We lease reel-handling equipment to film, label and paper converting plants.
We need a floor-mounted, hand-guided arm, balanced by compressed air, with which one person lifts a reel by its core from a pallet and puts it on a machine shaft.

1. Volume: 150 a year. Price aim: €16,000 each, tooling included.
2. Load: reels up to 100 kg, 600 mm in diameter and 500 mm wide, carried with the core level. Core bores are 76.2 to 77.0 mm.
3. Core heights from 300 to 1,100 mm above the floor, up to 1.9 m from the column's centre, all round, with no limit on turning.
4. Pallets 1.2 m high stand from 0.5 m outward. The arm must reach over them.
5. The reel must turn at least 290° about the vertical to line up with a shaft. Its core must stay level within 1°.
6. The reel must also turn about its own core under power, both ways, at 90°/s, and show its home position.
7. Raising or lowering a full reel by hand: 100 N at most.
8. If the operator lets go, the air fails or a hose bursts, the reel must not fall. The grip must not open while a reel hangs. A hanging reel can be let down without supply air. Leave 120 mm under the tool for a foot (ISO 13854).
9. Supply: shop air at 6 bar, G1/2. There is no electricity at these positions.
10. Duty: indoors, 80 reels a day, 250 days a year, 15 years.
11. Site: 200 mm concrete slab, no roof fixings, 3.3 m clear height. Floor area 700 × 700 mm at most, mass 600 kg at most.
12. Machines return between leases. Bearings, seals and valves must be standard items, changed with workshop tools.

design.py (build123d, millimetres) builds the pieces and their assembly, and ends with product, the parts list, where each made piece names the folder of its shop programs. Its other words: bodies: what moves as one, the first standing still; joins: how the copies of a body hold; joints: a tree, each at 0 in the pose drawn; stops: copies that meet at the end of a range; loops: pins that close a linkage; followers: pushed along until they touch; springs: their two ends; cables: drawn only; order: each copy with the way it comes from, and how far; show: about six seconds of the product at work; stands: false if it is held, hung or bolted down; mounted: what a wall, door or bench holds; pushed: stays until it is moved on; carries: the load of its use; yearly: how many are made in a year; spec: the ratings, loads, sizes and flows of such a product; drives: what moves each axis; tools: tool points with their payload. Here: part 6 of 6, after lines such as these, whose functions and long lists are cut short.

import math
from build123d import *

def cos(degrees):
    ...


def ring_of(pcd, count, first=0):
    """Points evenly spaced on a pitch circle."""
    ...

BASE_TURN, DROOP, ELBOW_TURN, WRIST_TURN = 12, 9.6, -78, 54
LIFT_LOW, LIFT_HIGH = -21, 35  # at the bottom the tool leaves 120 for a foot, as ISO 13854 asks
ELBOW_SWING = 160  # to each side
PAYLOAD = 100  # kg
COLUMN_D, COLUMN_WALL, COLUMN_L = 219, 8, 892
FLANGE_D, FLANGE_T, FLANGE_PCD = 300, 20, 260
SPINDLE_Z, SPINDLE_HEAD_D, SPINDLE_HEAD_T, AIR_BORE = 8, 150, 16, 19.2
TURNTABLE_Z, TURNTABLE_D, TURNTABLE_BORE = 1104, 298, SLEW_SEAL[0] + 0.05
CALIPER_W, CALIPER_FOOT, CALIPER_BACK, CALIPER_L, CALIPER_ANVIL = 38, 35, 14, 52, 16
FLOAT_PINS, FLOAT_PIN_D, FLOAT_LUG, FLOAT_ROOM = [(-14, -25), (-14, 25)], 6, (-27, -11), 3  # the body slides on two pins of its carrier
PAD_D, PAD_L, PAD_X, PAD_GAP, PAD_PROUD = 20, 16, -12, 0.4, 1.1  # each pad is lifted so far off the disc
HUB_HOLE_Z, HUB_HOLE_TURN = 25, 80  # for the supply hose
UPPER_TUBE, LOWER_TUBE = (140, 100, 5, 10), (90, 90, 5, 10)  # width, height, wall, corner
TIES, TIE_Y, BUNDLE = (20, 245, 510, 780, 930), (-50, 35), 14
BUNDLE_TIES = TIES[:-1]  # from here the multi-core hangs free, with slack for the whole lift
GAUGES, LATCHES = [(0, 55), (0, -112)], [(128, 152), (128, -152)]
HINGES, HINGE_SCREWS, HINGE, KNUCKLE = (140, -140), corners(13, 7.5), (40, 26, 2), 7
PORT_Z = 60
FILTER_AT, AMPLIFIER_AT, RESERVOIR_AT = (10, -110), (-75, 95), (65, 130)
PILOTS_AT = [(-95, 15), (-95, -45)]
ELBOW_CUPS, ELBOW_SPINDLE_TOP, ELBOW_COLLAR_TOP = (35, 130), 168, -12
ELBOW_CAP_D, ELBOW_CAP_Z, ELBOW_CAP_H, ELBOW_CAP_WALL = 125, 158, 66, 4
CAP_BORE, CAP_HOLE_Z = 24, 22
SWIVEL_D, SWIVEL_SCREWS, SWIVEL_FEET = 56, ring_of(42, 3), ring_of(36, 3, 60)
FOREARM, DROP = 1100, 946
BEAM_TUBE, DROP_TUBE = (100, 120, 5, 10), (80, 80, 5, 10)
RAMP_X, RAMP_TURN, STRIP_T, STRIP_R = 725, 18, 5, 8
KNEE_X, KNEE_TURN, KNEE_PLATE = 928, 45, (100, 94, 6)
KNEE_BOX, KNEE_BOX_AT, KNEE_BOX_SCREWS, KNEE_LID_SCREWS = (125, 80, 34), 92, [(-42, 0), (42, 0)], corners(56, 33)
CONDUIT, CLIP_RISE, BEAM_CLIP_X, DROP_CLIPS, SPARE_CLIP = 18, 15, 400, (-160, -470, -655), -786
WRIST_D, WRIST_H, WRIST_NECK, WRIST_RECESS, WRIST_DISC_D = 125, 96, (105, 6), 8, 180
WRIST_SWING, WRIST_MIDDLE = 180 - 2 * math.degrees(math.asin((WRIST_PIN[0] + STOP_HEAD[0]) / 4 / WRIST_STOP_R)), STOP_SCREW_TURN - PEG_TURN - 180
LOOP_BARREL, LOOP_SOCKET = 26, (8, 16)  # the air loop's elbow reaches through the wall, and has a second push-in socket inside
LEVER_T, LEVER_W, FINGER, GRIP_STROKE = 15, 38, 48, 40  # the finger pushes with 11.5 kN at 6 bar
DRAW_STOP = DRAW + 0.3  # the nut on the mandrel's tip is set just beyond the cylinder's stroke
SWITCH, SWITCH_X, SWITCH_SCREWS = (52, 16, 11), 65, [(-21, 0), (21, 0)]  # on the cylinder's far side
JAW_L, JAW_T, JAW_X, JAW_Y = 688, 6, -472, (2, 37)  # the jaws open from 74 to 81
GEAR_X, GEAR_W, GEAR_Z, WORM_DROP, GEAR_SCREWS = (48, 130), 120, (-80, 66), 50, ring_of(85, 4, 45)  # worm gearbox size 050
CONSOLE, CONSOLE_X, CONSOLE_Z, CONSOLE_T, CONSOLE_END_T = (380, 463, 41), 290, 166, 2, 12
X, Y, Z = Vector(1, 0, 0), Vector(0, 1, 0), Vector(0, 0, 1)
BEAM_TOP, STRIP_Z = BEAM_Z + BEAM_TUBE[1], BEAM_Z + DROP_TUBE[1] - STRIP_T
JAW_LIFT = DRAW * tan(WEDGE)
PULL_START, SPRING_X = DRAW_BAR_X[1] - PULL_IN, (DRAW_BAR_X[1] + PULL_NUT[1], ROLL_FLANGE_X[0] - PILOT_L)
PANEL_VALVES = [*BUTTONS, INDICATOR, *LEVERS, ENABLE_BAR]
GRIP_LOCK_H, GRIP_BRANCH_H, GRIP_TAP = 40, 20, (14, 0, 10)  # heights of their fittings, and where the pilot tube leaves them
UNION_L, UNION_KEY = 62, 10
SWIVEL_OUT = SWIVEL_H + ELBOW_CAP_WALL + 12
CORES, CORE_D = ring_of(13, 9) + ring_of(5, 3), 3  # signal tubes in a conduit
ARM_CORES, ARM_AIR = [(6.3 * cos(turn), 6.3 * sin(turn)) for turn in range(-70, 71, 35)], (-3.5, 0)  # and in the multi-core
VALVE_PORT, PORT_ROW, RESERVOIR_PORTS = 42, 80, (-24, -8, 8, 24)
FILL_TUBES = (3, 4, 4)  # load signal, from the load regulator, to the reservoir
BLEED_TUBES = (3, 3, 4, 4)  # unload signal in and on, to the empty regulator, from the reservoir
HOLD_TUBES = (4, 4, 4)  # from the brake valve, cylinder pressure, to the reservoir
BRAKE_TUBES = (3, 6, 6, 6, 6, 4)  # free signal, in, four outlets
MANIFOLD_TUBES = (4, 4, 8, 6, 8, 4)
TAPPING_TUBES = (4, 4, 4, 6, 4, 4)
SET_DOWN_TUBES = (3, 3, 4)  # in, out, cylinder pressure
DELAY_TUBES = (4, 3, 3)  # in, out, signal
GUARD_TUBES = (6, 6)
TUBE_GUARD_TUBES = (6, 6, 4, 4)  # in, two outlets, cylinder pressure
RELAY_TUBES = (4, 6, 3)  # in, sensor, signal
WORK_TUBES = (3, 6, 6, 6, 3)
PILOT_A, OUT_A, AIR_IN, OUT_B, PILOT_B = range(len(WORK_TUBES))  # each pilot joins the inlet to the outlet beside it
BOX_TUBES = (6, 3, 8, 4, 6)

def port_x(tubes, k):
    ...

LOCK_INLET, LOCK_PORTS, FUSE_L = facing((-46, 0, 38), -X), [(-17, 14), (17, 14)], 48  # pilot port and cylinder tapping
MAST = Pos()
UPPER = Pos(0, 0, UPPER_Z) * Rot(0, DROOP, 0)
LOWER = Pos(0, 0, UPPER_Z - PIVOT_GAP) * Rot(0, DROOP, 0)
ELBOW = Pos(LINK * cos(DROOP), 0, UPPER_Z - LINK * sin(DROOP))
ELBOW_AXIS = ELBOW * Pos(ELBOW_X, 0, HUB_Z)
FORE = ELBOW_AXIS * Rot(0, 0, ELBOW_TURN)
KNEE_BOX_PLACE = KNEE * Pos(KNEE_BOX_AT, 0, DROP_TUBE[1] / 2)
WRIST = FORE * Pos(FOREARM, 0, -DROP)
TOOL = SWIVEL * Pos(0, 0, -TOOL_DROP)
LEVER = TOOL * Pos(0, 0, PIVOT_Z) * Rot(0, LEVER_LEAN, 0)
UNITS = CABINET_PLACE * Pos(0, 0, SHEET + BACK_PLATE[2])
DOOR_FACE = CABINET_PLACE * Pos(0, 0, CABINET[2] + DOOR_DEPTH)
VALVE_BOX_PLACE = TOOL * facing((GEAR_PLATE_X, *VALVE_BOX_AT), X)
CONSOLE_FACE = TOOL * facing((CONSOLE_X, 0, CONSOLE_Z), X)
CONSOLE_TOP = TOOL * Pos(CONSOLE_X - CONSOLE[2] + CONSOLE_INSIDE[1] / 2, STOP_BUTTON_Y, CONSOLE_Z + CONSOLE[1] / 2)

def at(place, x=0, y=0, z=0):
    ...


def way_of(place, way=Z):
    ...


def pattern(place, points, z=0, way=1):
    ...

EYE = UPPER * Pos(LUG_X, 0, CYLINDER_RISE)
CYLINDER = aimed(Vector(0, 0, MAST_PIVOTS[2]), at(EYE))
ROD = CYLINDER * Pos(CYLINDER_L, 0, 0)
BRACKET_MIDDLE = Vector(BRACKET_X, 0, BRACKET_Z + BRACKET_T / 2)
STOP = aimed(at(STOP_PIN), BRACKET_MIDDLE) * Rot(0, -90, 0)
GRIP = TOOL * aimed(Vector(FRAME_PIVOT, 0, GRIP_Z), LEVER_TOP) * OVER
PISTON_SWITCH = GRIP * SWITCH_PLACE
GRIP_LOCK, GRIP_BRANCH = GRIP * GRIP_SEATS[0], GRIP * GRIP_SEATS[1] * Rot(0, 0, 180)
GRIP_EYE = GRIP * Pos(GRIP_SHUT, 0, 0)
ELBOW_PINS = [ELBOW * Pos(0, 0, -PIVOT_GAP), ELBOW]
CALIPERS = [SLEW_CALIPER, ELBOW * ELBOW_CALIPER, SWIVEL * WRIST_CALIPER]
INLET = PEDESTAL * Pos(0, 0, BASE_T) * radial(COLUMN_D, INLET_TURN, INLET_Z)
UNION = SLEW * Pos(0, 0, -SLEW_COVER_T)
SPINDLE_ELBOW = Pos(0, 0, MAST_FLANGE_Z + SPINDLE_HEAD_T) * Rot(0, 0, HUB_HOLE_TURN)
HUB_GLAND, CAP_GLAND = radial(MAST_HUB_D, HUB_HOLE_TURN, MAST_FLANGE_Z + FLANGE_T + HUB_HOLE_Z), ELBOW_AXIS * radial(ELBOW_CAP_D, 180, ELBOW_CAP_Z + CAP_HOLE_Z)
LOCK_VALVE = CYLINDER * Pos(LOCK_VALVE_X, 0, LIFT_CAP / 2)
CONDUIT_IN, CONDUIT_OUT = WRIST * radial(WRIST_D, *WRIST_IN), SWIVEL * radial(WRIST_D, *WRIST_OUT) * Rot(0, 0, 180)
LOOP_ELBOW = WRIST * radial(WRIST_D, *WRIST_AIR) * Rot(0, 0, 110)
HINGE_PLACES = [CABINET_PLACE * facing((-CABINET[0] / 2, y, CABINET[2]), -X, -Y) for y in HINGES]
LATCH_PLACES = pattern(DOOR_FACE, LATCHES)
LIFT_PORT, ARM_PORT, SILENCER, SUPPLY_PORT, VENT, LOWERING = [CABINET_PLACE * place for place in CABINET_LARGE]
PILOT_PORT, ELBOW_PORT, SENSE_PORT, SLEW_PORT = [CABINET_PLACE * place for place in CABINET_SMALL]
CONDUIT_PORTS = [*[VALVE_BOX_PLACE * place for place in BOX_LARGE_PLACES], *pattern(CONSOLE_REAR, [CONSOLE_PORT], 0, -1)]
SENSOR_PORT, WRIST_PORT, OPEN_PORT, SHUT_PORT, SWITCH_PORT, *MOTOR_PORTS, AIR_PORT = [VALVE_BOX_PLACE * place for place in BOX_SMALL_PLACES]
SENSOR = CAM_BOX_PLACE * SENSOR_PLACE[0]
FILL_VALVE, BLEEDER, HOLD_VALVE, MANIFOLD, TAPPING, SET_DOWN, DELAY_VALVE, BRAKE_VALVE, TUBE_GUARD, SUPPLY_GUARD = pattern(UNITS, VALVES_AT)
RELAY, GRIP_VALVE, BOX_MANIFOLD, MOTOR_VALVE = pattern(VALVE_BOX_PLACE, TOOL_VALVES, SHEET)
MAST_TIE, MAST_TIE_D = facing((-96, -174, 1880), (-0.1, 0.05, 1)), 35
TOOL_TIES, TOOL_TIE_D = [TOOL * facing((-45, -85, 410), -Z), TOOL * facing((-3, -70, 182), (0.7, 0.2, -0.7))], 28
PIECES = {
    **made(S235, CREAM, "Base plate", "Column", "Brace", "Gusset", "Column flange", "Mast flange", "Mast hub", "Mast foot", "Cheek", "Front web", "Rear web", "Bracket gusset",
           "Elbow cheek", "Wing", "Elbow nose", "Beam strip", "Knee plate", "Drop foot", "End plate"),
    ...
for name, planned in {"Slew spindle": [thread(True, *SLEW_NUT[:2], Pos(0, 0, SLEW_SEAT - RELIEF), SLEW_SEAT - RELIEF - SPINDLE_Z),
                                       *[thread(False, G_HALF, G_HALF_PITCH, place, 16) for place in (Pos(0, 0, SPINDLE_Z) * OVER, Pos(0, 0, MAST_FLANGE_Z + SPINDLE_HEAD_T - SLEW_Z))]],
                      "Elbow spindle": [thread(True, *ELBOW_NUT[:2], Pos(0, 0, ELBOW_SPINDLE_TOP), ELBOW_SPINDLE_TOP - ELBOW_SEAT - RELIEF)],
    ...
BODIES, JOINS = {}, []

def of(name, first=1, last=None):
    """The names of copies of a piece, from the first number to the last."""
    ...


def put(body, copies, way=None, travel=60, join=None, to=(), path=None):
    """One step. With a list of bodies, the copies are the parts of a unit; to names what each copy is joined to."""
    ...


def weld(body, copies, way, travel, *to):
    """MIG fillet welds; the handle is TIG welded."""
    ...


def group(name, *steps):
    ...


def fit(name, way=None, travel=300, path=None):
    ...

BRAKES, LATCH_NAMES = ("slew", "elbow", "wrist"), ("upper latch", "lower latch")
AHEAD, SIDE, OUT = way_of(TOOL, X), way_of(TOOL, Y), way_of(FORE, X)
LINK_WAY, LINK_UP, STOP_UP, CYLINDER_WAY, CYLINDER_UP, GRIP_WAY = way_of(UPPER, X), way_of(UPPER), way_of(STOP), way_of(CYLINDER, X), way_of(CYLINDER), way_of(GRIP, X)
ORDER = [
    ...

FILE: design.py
    group("standoff", put("tool", of("Foot", 3)), weld("tool", of("Standoff"), AHEAD, 60, "Foot-3"), weld("tool", of("Foot", 6), AHEAD, 60, "Standoff")),
    fit("standoff", AHEAD),
    put("tool", of("Foot screw", 9, 12), AHEAD, 25),
    group("handle", put("tool", of("Spine")), weld("tool", of("Loop"), AHEAD, 60, "Spine")),
    group("console back", put("tool", of("Console back")), put("tool", of("Large bulkhead", 3), -AHEAD), put("tool", of("Large lock nut", 8), AHEAD)),
    group("console", put("tool", of("Console")), put("tool", of("Push button", 1, 3) + of("Indicator") + of("Roll lever") + of("Load lever") + of("Enable bar"), AHEAD), put("tool", of("Large lock nut", 9, 15), -AHEAD),
          put("tool", of("Face screw", 1, 3), AHEAD), put("tool", of("Face nut", 1, 3), -AHEAD),
          put("tool", of("Console foot") + of("Console head") + of("Handle block"), -AHEAD), put("tool", of("Console screw", 1, 4), SIDE), put("tool", of("Console screw", 5, 8), -SIDE),
          put("tool", of("Guard"), Z), put("tool", of("Stop button"), Z), fit("handle", AHEAD, 100), put("tool", of("Spine screw", 1, 4), AHEAD),
          fit("console back", -AHEAD, 60), put("tool", of("Console screw", 9, 14), -AHEAD)),
    fit("console", AHEAD, 100),
    put("tool", of("Standoff screw", 1, 4), -AHEAD, 35),
    {**put("mast", of("Mast tie")), "in_place": "tied"},
    {**put("tool", of("Tool tie", 1, 2)), "in_place": "tied"},
]


# Axes


def joint(name, kind, parent, child, place, axis, span=None, **words):
    return {"name": name, "type": kind, "on": parent, "moves": child, "at": list(at(place)), "axis": list(axis), **({"range": list(span)} if span else {}), **words}


LIFT_RANGE = (LIFT_LOW + DROOP, LIFT_HIGH + DROOP)
ELBOW_RANGE = (-ELBOW_SWING - ELBOW_TURN, ELBOW_SWING - ELBOW_TURN)
WRIST_RANGE = (WRIST_MIDDLE - WRIST_SWING - WRIST_TURN, WRIST_MIDDLE + WRIST_SWING - WRIST_TURN)
FLOAT_RANGE, PAD_RANGE, LATCH_OUT = (-PAD_GAP, PAD_GAP), (0, 2 * PAD_GAP), 12 * 360

JOINTS = [
    # Slew, elbow and wrist are moved by hand while the palm bar is held; otherwise their calipers hold them
    joint("slew", "hinge", "pedestal", "mast", Pos(0, 0, TURNTABLE_Z), Z, holds_by="hand"),
    joint("lift", "hinge", "mast", "upper link", UPPER, -Y, LIFT_RANGE),
    joint("lower pivot", "hinge", "mast", "lower link", LOWER, -Y),
    joint("level", "hinge", "upper link", "elbow bracket", ELBOW, -Y),
    joint("cylinder pivot", "hinge", "mast", "lift cylinder", CYLINDER, -Y),
    joint("stroke", "slide", "lift cylinder", "lift rod", ROD, CYLINDER_WAY),
    joint("stop pivot", "hinge", "lower link", "stop rod", STOP, -Y),
    joint("elbow", "hinge", "elbow bracket", "forearm", FORE, Z, ELBOW_RANGE, after={"wrist": -WRIST_TURN}, holds_by="hand"),
    joint("wrist", "hinge", "forearm", "tool", WRIST, Z, WRIST_RANGE, holds_by="hand"),
    joint("roll", "hinge", "tool", "mandrel", TOOL, AHEAD),
    joint("grip pivot", "hinge", "tool", "grip cylinder", GRIP, SIDE),
    joint("grip", "slide", "grip cylinder", "grip rod", GRIP_EYE, GRIP_WAY, (0, GRIP_STROKE)),
    joint("lever", "hinge", "tool", "lever", LEVER, SIDE),
    joint("slider", "slide", "tool", "slider", TOOL, AHEAD, (0, DRAW_STOP)),
    joint("draw", "slide", "mandrel", "draw bar", TOOL, AHEAD, (0, DRAW_STOP)),
    joint("near jaw", "slide", "mandrel", "near jaw", TOOL * Pos(JAW_X, 0, 0), -SIDE, (0, JAW_LIFT)),
    joint("far jaw", "slide", "mandrel", "far jaw", TOOL * Pos(JAW_X, 0, 0), SIDE, (0, JAW_LIFT)),
    *[joint(name, "screw", "mast", name, place, -Y, (0, LATCH_OUT), pitch=1, comes_out=True) for name, place in zip(LATCH_NAMES, LATCH_PLACES)],
    joint("door", "hinge", "mast", "door", HINGE_PLACES[0] * Pos(0, 0, KNUCKLE / 2), -Z, (0, 180), after=dict.fromkeys(LATCH_NAMES, LATCH_OUT), holds_by=["Latch-1", "Door-1"]),
    # The pads are drawn lifted by air. A caliper's spring sets its pad on the disc, and so draws the body over until the fixed pad bears too.
    *[joint(f"{name} float", "slide", body, f"{name} caliper", place * Pos(FLOAT_PINS[0][0], 0, sum(FLOAT_LUG) / 2), -way_of(place), FLOAT_RANGE, holds_by="load")
      for name, body, place in zip(BRAKES, ("mast", "elbow bracket", "tool"), CALIPERS)],
    *[joint(f"{name} brake", "slide", f"{name} caliper", f"{name} pad", place * Pos(PAD_X, 0, 0), way_of(place), PAD_RANGE, after={f"{name} float": PAD_GAP}, holds_by="load")
      for name, place in zip(BRAKES, CALIPERS)],
]
LOOPS = [
    {"between": ["lower link", "elbow bracket"], "at": list(at(ELBOW_PINS[0])), "axis": list(Y)},
    {"between": ["lift rod", "upper link"], "at": list(at(EYE)), "axis": list(Y)},
    {"between": ["stop rod", "mast"], "type": "slot", "at": list(BRACKET_MIDDLE), "axis": list(Y), "along": list(STOP_UP)},
    {"between": ["grip rod", "lever"], "at": list(at(GRIP_EYE)), "axis": list(SIDE)},
]
STOPS = [{"joint": name, "at": value, "between": pair} for name, span, pairs in (
    ("lift", LIFT_RANGE, (["Flange nut-1", "Stop pad-1"], ["Flange nut-2", "Stop pad-2"])),
    ("elbow", ELBOW_RANGE, 2 * [["Stop ring-1", "Buffer-1"]]),
    ("wrist", WRIST_RANGE, 2 * [["Wrist stop-1", "Stop screw-1"]]),
    ("grip", (0, GRIP_STROKE), 2 * [["Grip rod-1", "Grip cylinder-1"]]),
    *[(f"{name} float", FLOAT_RANGE, [[f"{part}-{1 + k}", f"{name.title()} disc-1"] for part in ("Brake pad", "Caliper")]) for k, name in enumerate(BRAKES)],
    *[(f"{name} brake", PAD_RANGE, ([f"Brake pad-{1 + k}", f"Caliper-{1 + k}"], [f"Brake pad-{1 + k}", f"{name.title()} disc-1"])) for k, name in enumerate(BRAKES)],
) for value, pair in zip(span, pairs)]


# Hoses


def mouth(place, x=0, y=0, z=0, way=Z):
    """Where a hose leaves a fitting, and which way."""
    return at(place, x, y, z), way_of(place, way)


def inside(bulkhead, x=0, y=0):
    return mouth(bulkhead, x, y, -9, -Z)


def via(body, frame, *points):
    return [(body, at(frame, *point)) for point in points]


def hose(diameter, start, start_lead, corners, end, end_lead, body=None, end_body=None, widest=12):
    """Runs straight out of both fittings for its leads, and rounds each corner as widely as its neighbours allow."""
    first, last = body or corners[0][0], end_body or body or corners[-1][0]
    way = [(first, start[0]), (first, start[0] + start[1] * start_lead), *corners, *[(last, end[0] + end[1] * end_lead)] * bool(end_lead), (last, end[0])]
    through = [(first, start[0], start[1])]
    for k in range(1, len(way) - 1):
        (owner, corner), before, after = way[k], way[k][1] - way[k - 1][1], way[k + 1][1] - way[k][1]
        reach = min(before.length / (1 if k == 1 else 2), after.length / (1 if k == len(way) - 2 else 2), widest * diameter)
        through += [(owner, corner - before.normalized() * reach, before.normalized()), (owner, corner + after.normalized() * reach, after.normalized())]
    through.append((last, end[0], -end[1]))
    kept = [point for k, point in enumerate(through) if k == 0 or (point[1] - through[k - 1][1]).length > 0.5]
    return {"d": diameter, "finish": "black rubber", "through": [[owner, list(point), list(heading)] for owner, point, heading in kept]}


def tubing(body, frame, *tubes):
    """The tubes in one box: diameter, start and its lead, corners, end and its lead."""
    return [hose(diameter, start, lead, via(body, frame, *points), end, end_lead, body) for diameter, start, lead, points, end, end_lead in tubes]


def ports(valve, tubes):
    return [mouth(valve, port_x(tubes, k), 0, VALVE_PORT) for k in range(len(tubes))]


def stub(panel_valve, k):
    return mouth(panel_valve, *ring_of(9, 6)[k], -22, -Z)


def cores(bulkhead, points=CORES):
    """The ends of the 3 mm tubes in a conduit."""
    return [inside(bulkhead, *point) for point in points]


def caliper_port(caliper):
    return mouth(caliper, -4, 0, -CALIPER_L - 8, -Z)


def over_link(y, rise, ties):
    return via("upper link", UPPER, (ties[0] - 50, y, UPPER_TUBE[1] / 2 + rise), (ties[-1] + 50, y, UPPER_TUBE[1] / 2 + rise))


def tied(body, tie, x, y, reach=25):
    return via(body, tie, (x, y, -reach), (x, y, reach))


def large(bulkhead):
    return mouth(bulkhead, z=22)


def small(bulkhead):
    return mouth(bulkhead, z=16)


FILTER, AMPLIFIER, RESERVOIR, LOAD_PILOT, EMPTY_PILOT = pattern(UNITS, [FILTER_AT, AMPLIFIER_AT, RESERVOIR_AT, *PILOTS_AT])
LEFT_BUTTON, RIGHT_BUTTON, RELEASE, HOME_SIGN, ROLL_LEVER, LOAD_LEVER, PALM_BAR = pattern(CONSOLE_FACE, PANEL_VALVES)
STOP_BUTTON = CONSOLE_TOP * Pos(0, 0, CONSOLE_T)
FILL, BLEED, HOLD, SHOP, SENSED, DOWN_VALVE, DELAY, BRAKE, INTACT, GUARDED = [ports(valve, tubes) for valve, tubes in (
    (FILL_VALVE, FILL_TUBES), (BLEEDER, BLEED_TUBES), (HOLD_VALVE, HOLD_TUBES), (MANIFOLD, MANIFOLD_TUBES), (TAPPING, TAPPING_TUBES), (SET_DOWN, SET_DOWN_TUBES),
    (DELAY_VALVE, DELAY_TUBES), (BRAKE_VALVE, BRAKE_TUBES), (TUBE_GUARD, TUBE_GUARD_TUBES), (SUPPLY_GUARD, GUARD_TUBES))]
STORED = [mouth(RESERVOIR, x, 0, 64) for x in RESERVOIR_PORTS]
HOMING, GRIPPING, TOOL_AIR, ROLLING = [ports(valve, tubes) for valve, tubes in ((RELAY, RELAY_TUBES), (GRIP_VALVE, WORK_TUBES), (BOX_MANIFOLD, BOX_TUBES), (MOTOR_VALVE, WORK_TUBES))]
FROM_ARM, (TO_ARM, TO_CONSOLE, TO_BOX), TO_SWITCH = cores(ARM_PORT, ARM_CORES), [cores(place) for place in CONDUIT_PORTS], cores(SWITCH_PORT, ring_of(4.4, 4))
FREE_ARM, SPARE, LOAD, UNLOAD, DOWN, FREE_WRIST, LEFT, RIGHT, SHUT, OPEN, FEED, HOME = range(len(CORES))  # what the cores carry
CONDUIT_Z, CONDUIT_X = BEAM_TOP + CLIP_RISE, FOREARM + DROP_TUBE[0] / 2 + CLIP_RISE
KNEE_SOCKETS = [mouth(KNEE_BOX_PLACE, way * (KNEE_BOX[0] / 2 + 16), 0, KNEE_BOX[2] / 2 + 1, X * way) for way in (-1, 1)]
GRIP_PORTS = [mouth(GRIP_LOCK, z=GRIP_LOCK_H), mouth(GRIP_BRANCH, z=GRIP_BRANCH_H)]

HOSES = [
    # Supply
    hose(BUNDLE, mouth(INLET, z=-14, way=-Z), COLUMN_D / 2 - 14, [], mouth(UNION, z=-UNION_L, way=-Z), 0, "pedestal"),
    hose(BUNDLE, mouth(SPINDLE_ELBOW, 30, 0, FLANGE_T + HUB_HOLE_Z - SPINDLE_HEAD_T, X), 165, via("mast", MAST, (184, 76, 1145), (178, -95, 1106)), large(SUPPLY_PORT), 66, widest=5),
    # From the cabinet: lift cylinder, pilot and tapping of its lock valve, the multi-core to the elbow swivel, and two brakes
    hose(18, large(LIFT_PORT), 67, tied("mast", MAST_TIE, 8, 0, 39) + via("mast", MAST, (-175, -142, 2108), (-149, -36, 2293)) + via("lift cylinder", CYLINDER, (64, -26, 142), (236, -10, 143)),
         mouth(LOCK_VALVE * LOCK_INLET, z=FUSE_L), 75),
    hose(6, small(PILOT_PORT), 42, tied("mast", MAST_TIE, -3, -13.5, 47) + via("mast", MAST, (-164, -187, 2102), (-136, -78, 2287)) + via("lift cylinder", CYLINDER, (70, -48, 121), (237, -29, 120)),
         mouth(LOCK_VALVE, -54, *LOCK_PORTS[0], -X), 110, widest=36),
    hose(6, small(SENSE_PORT), 54, tied("mast", MAST_TIE, 4, -13.5, 38) + via("mast", MAST, (-171, -153, 2114), (-141, -81, 2273)) + via("lift cylinder", CYLINDER, (74, -32, 122), (234, -6, 121)),
         mouth(LOCK_VALVE, -54, *LOCK_PORTS[1], -X), 86, widest=36),
    hose(BUNDLE, large(ARM_PORT), 46, tied("mast", MAST_TIE, -10, 0, 9) + via("mast", MAST, (-206, -130, 2082), (-119, -10, 2125)) + over_link(TIE_Y[1], 10, BUNDLE_TIES)
         + via("upper link", UPPER, (921, 103, 93)) + via("elbow bracket", ELBOW, (31, 230, 182)), large(CAP_GLAND), 52),
    hose(BUNDLE, mouth(CAP_GLAND, z=22, way=-Z), 30, [], mouth(ELBOW_AXIS, -SWIVEL_D / 2, 0, ELBOW_CAP_Z + CAP_HOLE_Z, -X), 0, "elbow bracket"),
    hose(8, small(ELBOW_PORT), 39, tied("mast", MAST_TIE, -2, 13, 60) + via("mast", MAST, (-123, -134, 2013), (-121, -94, 2067)) + over_link(TIE_Y[0], 7, TIES)
         + via("elbow bracket", ELBOW, (-56, -93, 56), (17, -126, -2), (153, -98, -3)), caliper_port(CALIPERS[1]), 17, "mast", "elbow caliper"),
    hose(8, small(SLEW_PORT), 45, via("mast", MAST, (-160, -125, 1135), (-182, -25, 1174)), caliper_port(CALIPERS[0]), 26, "mast", "slew caliper"),
    # Conduit along the forearm. In the wrist the tool's air turns off to its loop, and five cores go down the spindle.
    hose(CONDUIT, mouth(FORE, 11, 0, ELBOW_SPINDLE_TOP + SWIVEL_OUT, X), 100, via("forearm", FORE, (250, 0, CONDUIT_Z), (RAMP_X + 30, 0, CONDUIT_Z)), KNEE_SOCKETS[0], 66),
    hose(CONDUIT, KNEE_SOCKETS[1], (CONDUIT_X - (FORE.inverse() * Pos(KNEE_SOCKETS[1][0])).position.X) / cos(KNEE_TURN), via("forearm", FORE, (CONDUIT_X, 0, DROP_CLIPS[-1] - 45)),
         mouth(CONDUIT_IN, 34, 0, 17, X), 20, widest=2.2),
    hose(8, mouth(CONDUIT_IN, 4.3, 0, -10, -Z), WRIST_D / 2 - 10, [], mouth(LOOP_ELBOW, z=-LOOP_BARREL, way=-Z), 0, "forearm", widest=6),
    hose(8.2, mouth(CONDUIT_IN, -3.9, 0, -10, -Z), 60, [], mouth(CONDUIT_OUT, z=-10, way=-Z), 55, "forearm", "tool", 3.3),
    # Tool: conduits to the valve box and the console, the air loop round the wrist, brake, grip, piston switch, sensor and motor
    hose(CONDUIT, mouth(CONDUIT_OUT, 34, 0, 17, X), 7, tied("tool", TOOL_TIES[0], 0, -4, 7) + tied("tool", TOOL_TIES[1], 0, -4, 45)
         + via("tool", TOOL, (66, 24, 151)), large(CONDUIT_PORTS[0]), 66),
    hose(CONDUIT, large(CONDUIT_PORTS[1]), 152, via("tool", TOOL, (89, 101, 270)), large(CONDUIT_PORTS[2]), 109),
    hose(8, mouth(LOOP_ELBOW, 22, 0, 14, X), 34, via("forearm", TOOL, (118, -42, 599), (101, -135, 602)) + via("tool", TOOL, (-2, -165, 625), (-78, -137, 585), (-80, -114, 509))
         + tied("tool", TOOL_TIES[0], -4.5, 8.5, 5) + tied("tool", TOOL_TIES[1], -4.5, 8.5, 48) + via("tool", TOOL, (72, -31, 134), (81, 24, 102)),
         small(AIR_PORT), 38, "forearm", "tool"),
    hose(8, caliper_port(CALIPERS[2]), 11, tied("tool", TOOL_TIES[0], 4.5, 8.5, 11) + tied("tool", TOOL_TIES[1], 4.5, 8.5, 9)
         + via("tool", TOOL, (83, -36, 168), (93, 94, 171)), small(WRIST_PORT), 59, "wrist caliper", "tool"),
    hose(4, mouth(GRIP_LOCK, *GRIP_TAP, X), 15, [], mouth(GRIP_BRANCH, *GRIP_TAP, X), 0, "grip cylinder"),  # opening air unlocks the closing port
    hose(8, GRIP_PORTS[1], 40, via("tool", TOOL, (84, 48, 185), (15, 62, 166), (20, 190, 175)), small(OPEN_PORT), 70, widest=4),
    hose(8, GRIP_PORTS[0], 40, via("tool", TOOL, (150, 130, 215)), small(SHUT_PORT), 80, widest=4),
    hose(8, mouth(PISTON_SWITCH, 0, -SWITCH[1] / 2 - 6, SWITCH[2] / 2, -Y), 40, via("tool", TOOL, (104, 146, 230)), small(SWITCH_PORT), 59, "grip cylinder", "tool", 6),
    hose(6, mouth(SENSOR, z=10), 32, via("tool", TOOL, (135, 90, 138)), small(SENSOR_PORT), 40),
    *[hose(6, small(place), 19, [], mouth(TOOL, sum(GEAR_X) / 2 + x, 95, 40 - WORM_DROP), 0, "tool") for place, x in zip(MOTOR_PORTS, (-13, 13))],
    # In the cabinet
    *tubing("mast", UNITS,
            (14, inside(SUPPLY_PORT), 3, [], mouth(FILTER, 38, 0, PORT_Z, X), 47),  # shop air
            (14, mouth(FILTER, -38, 0, PORT_Z, -X), 52, [], mouth(AMPLIFIER, 20, -38, PORT_Z, -Y), 15),
            (18, mouth(AMPLIFIER, -22, 38, PORT_Z, Y), 4, [], inside(LIFT_PORT), 4),  # balance pressure
            (12, mouth(AMPLIFIER, 20, 38, PORT_Z, Y), 40, [], inside(SILENCER), 40),
            (8, mouth(FILTER, 22, 28, PORT_Z, Y), 51, [], SHOP[4], 30),
            (8, SHOP[2], 21, [(-52, 132, 93)], inside(ARM_PORT, *ARM_AIR), 14),  # the tool's air
            (6, SHOP[3], 14, [(-7, -47, 88)], GUARDED[1], 16),
            (6, GUARDED[0], 25, [], INTACT[0], 25),
            (6, INTACT[1], 21, [], BRAKE[1], 21),
            (6, BRAKE[2], 22, [], inside(SLEW_PORT), 3),  # slew brake
            (6, BRAKE[3], 42, [(-21, 64, 44)], inside(ELBOW_PORT), 3),  # elbow brake
            (6, BRAKE[4], 13, [(-145, -100, 101)], inside(PILOT_PORT), 72),  # opens the lock valve
            (4, BRAKE[5], 40, [], HOLD[0], 17),  # and shuts the hold valve
            (6, inside(SENSE_PORT), 21, [], SENSED[3], 98),  # cylinder pressure
            (4, SENSED[0], 14, [(-25, -15, 49)], mouth(LOWERING, z=-22, way=-Z), 11),
            (4, SENSED[1], 17, [(-14, -71, 33)], INTACT[3], 18),
            (4, SENSED[4], 13, [], DOWN_VALVE[2], 13),
            (4, SENSED[5], 25, [], HOLD[1], 25),
            (4, SHOP[0], 10, [], mouth(LOAD_PILOT, 16, 13, VALVE_PORT), 39),
            (4, SHOP[1], 9, [], mouth(EMPTY_PILOT, 16, 13, VALVE_PORT), 54),
            (4, mouth(LOAD_PILOT, -16, 13, VALVE_PORT), 37, [], FILL[1], 11),  # the highest pilot pressure
            (4, mouth(EMPTY_PILOT, -16, 13, VALVE_PORT), 43, [], BLEED[2], 12),  # and the lowest
            (4, FILL[2], 35, [], STORED[1], 15),
            (4, BLEED[3], 35, [], STORED[2], 15),
            (4, HOLD[2], 10, [], STORED[3], 21),
            (4, STORED[0], 16, [], mouth(AMPLIFIER, 38, 15, PORT_Z, X), 3),  # pilot pressure
            (3, FROM_ARM[FREE_ARM], 3, [(-133, 148, 69)], BRAKE[0], 9),
            (3, FROM_ARM[LOAD], 5, [(-64, 156, 33)], FILL[0], 11),
            (3, FROM_ARM[UNLOAD], 147, [], BLEED[0], 65),
            (3, BLEED[1], 35, [], DOWN_VALVE[0], 28),
            (3, DOWN_VALVE[1], 13, [], DELAY[2], 13),
            (4, INTACT[2], 43, [], DELAY[0], 47),
            (3, FROM_ARM[DOWN], 5, [(-36, 125, 23)], DELAY[1], 56)),  # allows the release
    # To the gauges of cylinder and supply, by way of the hinge side of the door
    hose(4, mouth(DOOR_FACE, *GAUGES[0], -28, -Z), 15, via("door", UNITS, (-134, 20, 112)) + via("mast", UNITS, (-134, 150, 106), (40, 150, 118)), SENSED[2], 76),
    hose(4, mouth(DOOR_FACE, *GAUGES[1], -28, -Z), 15, via("door", UNITS, (-134, -160, 112)) + via("mast", UNITS, (-134, -20, 106), (-20, -5, 104)), SHOP[5], 50),
    # In the valve box
    *tubing("tool", VALVE_BOX_PLACE,
            (8, inside(AIR_PORT), 17, [], TOOL_AIR[2], 37),  # the tool's air
            (6, TOOL_AIR[0], 7, [(-21, -26, 79), (8, -3, 87)], ROLLING[AIR_IN], 13),
            (6, ROLLING[OUT_A], 14, [(-37, 36, 66)], inside(MOTOR_PORTS[1]), 12),  # air motor
            (6, ROLLING[OUT_B], 39, [], inside(MOTOR_PORTS[0]), 12),
            (6, TOOL_AIR[4], 19, [], GRIPPING[AIR_IN], 19),
            (6, GRIPPING[OUT_A], 39, [], inside(OPEN_PORT), 30),  # opens the grip
            (6, GRIPPING[OUT_B], 19, [], inside(SHUT_PORT), 76),  # shuts it
            (6, HOMING[1], 31, [], inside(SENSOR_PORT), 11),  # gap sensor
            (4, TOOL_AIR[3], 44, [], HOMING[0], 9),
            (3, HOMING[2], 6, [(-7, -2, 84)], TO_CONSOLE[HOME], 3),
            (3, TOOL_AIR[1], 9, [], TO_CONSOLE[FEED], 47),
            (3, TO_CONSOLE[SHUT], 20, [], GRIPPING[PILOT_B], 45),
            (3, TO_CONSOLE[OPEN], 6, [], GRIPPING[PILOT_A], 41),
            (3, TO_CONSOLE[LEFT], 3, [], ROLLING[PILOT_A], 46),
            (3, TO_CONSOLE[RIGHT], 37, [], ROLLING[PILOT_B], 26),
            (3, TO_CONSOLE[FREE_WRIST], 24, [], inside(WRIST_PORT), 7),  # wrist brake
            (3, TO_CONSOLE[FREE_ARM], 5, [], TO_SWITCH[0], 27),  # cut at the end of the grip's stroke
            (3, TO_SWITCH[1], 22, [], TO_ARM[FREE_ARM], 8),
            (3, TO_CONSOLE[LOAD], 11, [], TO_SWITCH[2], 9),  # passed only with the jaws on a core
            (3, TO_SWITCH[3], 28, [], TO_ARM[LOAD], 15),
            (3, TO_CONSOLE[UNLOAD], 9, [], TO_ARM[UNLOAD], 12),
            (3, TO_CONSOLE[DOWN], 10, [], TO_ARM[DOWN], 10)),
    # In the console
    *tubing("tool", CONSOLE_FACE,
            (3, TO_BOX[FEED], 4, [(41, -18, -4), (-62, 45, -11)], stub(STOP_BUTTON, 0), 36),
            (3, stub(STOP_BUTTON, 2), 10, [], stub(ROLL_LEVER, 3), 10),  # the run rail
            (3, stub(STOP_BUTTON, 3), 5, [], stub(PALM_BAR, 2), 11),
            (3, stub(STOP_BUTTON, 4), 3, [], stub(LEFT_BUTTON, 2), 10),
            (3, stub(LEFT_BUTTON, 0), 10, [], stub(RIGHT_BUTTON, 3), 10),  # two hands shut the grip
            (3, stub(RIGHT_BUTTON, 4), 11, [], TO_BOX[SHUT], 11),
            (3, stub(PALM_BAR, 0), 10, [(30, 97, -25)], TO_BOX[FREE_ARM], 16),
            (3, stub(PALM_BAR, 5), 10, [(-31, 19, -28)], TO_BOX[FREE_WRIST], 10),
            (3, stub(PALM_BAR, 1), 10, [(-46, 44, -37)], stub(LOAD_LEVER, 1), 13),  # up, with the bar held
            (3, stub(STOP_BUTTON, 1), 6, [(137, 15, -18)], stub(LOAD_LEVER, 4), 19),  # down
            (3, stub(LOAD_LEVER, 2), 10, [], TO_BOX[LOAD], 10),
            (3, stub(LOAD_LEVER, 3), 10, [], TO_BOX[UNLOAD], 10),
            (3, stub(ROLL_LEVER, 4), 10, [], TO_BOX[LEFT], 10),
            (3, stub(ROLL_LEVER, 5), 10, [], TO_BOX[RIGHT], 10),
            (3, TO_BOX[DOWN], 10, [], stub(RELEASE, 5), 10),  # the grip opens only with the load set down
            (3, stub(RELEASE, 0), 11, [], TO_BOX[OPEN], 30),
            (3, TO_BOX[HOME], 13, [], stub(HOME_SIGN, 0), 10)),
]

product = {
    "name": "Pneumatic pedestal manipulator arm with a turning core mandrel",
    "yearly": 150,
    "pieces": PIECES,
    "bodies": BODIES,
    "joins": JOINS,
    "joints": JOINTS,
    "loops": LOOPS,
    "stops": STOPS,
    # Each pushes the next to shut the grip. When the lever takes the slider back, the return spring brings the draw bar after it
    "followers": [{"joint": name, "between": pair, "pushed": True} for name, pair in (
        ("slider", ["Slider-1", "Lever-1"]), ("draw", ["Release cage-1", "Release washer-1"]), ("near jaw", ["Jaw-1", "Jaw pin-7"]), ("far jaw", ["Jaw-2", "Jaw pin-8"]))],
    "springs": [{"copy": "Return spring-1", "from": ["draw bar", list(at(TOOL, SPRING_X[0]))], "to": ["mandrel", list(at(TOOL, SPRING_X[1]))]}],
    "drives": [
        # 18200 N on an arm of 0.305 m, 0.235 m at the top. It has no brake: the lock valve shuts the air in and out
        {"joint": "lift", "by": ["Lift cylinder-1", "Lift rod-1"], "rated": 4290, "peak": 5550, "speed": 20},
        # 1.2 N m x 100 x 0.45. The self-locking worm serves as its brake
        {"joint": "roll", "by": ["Gear motor-1", "Gear output-1"], "rated": 54, "peak": 58, "speed": 90, "brake": True},
        {"joint": "grip", "by": ["Grip cylinder-1", "Grip rod-1"], "rated": 1680, "peak": 1870, "speed": 100},  # at 6 bar, with and without seal friction
    ],
    "tools": [{"on": "Mandrel tube-1", "at": list(at(TOOL, JAW_X)), "payload_kg": PAYLOAD}],
    "carries": [{"on": ["Mandrel tube-1"], "newtons": round(9.81 * PAYLOAD)}],
    # The controls are all air; there is no electric part. Rails: shop air, 6 bar and 900 l/min, by the inlet, the union and the filter regulator;
    # balance pressure from the amplifier, which follows the reservoir: 2.0 bar empty, 3.1 bar with 100 kg, 3.4 bar at most;
    # the tool's air, by the multi-core, the swivel, the conduit and the loop round the wrist;
    # the run rail, from the tool's air through the stop button. It feeds the palm bar, the grip buttons and both levers.
    # Palm bar: held, it frees the wrist's caliper, and through the brake valve those of slew and elbow and the lift's lock valve. Let go, all four hold.
    # Lift cylinder: the lock valve on its port shuts both ways without pilot air. The hold valve then joins the reservoir to the cylinder's tapping, so the arm is freed again at the pressure it was locked with.
    # The supply guard takes the pilot air away under 4.5 bar, and the tube guard under 1.5 bar in the tapping's tube; cut, that tube lets the arm sink at 9 mm/s through a 0.8 orifice in the lock valve.
    # The flow fuse shuts at 850 l/min, on a burst hose or a runaway, up or down, at 0.40 m/s loaded and 0.55 m/s empty.
    # Taking a load: the load lever is held up with the palm bar. Its signal passes the piston switch only while the jaws stand on a core (piston at 18 to 33 of 40).
    # While it is held the fill valve raises the pressure by 0.13 bar/s at most (110 N/s at the mandrel). It is let go when the load floats, whatever that weighs: 100 kg takes 12 s. Nothing latches.
    # The lever also trims the balance above 27 degrees of lift. Jaws that shut on nothing, or lose their core, cut the brake valve's signal and so lock the lift.
    # Setting it down: the lever is held down, and the bleed valve lowers the pressure at the same rate; the cylinder's falls only once something carries the load.
    # The release button is fed only while the lever is held down and the cylinder has stood under 2.1 bar for 2 s (set-down valve and delay valve); a push on the arm dips it for less than 1 s.
    # Without supply, or for service: the lowering valve in the cabinet's side lets the arm down at 9 mm/s and then vents the cylinder. The upper gauge shows the pressure shut in it.
    # Grip cylinder: two buttons in series shut it, and the non-return valve in its closing port keeps it shut, even with its hose burst, until air at the opening port unlocks it.
    # Air motor: the roll lever pilots the motor valve. Gap sensor: its relay works the indicator at the home position.
    # Stop button: vents the run rail, so the lock valve shuts, the motor stops, the brakes close, and no lever or button acts; the grip stays.
    "cables": HOSES,
    "order": ORDER,
    "show": [
        {"move": {"grip": GRIP_STROKE}, "seconds": 0.6},
        {"move": {"lift": 35}, "seconds": 1.3},
        {"move": {"slew": 70, "elbow": 85, "wrist": 80}, "seconds": 1.8},
        {"move": {"roll": 180, "lift": 5}, "seconds": 1.2},
        {"move": {"grip": 0}, "seconds": 0.4},
        {"move": {"slew": 0, "elbow": 0, "wrist": 0, "lift": 0}, "seconds": 1.6},
    ],
    "stands": False,
    "mounted": ["Base plate-1", *of("Anchor stud", 1, 8)],
    "spec": {"grams": 500000,
             "work": [{"drive": "grip", "by": "fluid", "out": "near jaw", "travel": 3.4, "newtons": 4500, "rated": 1680}],
             "flows": [{"of": "air", "bar": 6, "in": list(at(UNION, z=2 - UNION_L)), "out": list(at(SPINDLE_ELBOW, 28, 0, FLANGE_T + HUB_HOLE_Z - SPINDLE_HEAD_T)), "bore": 10}]},
}
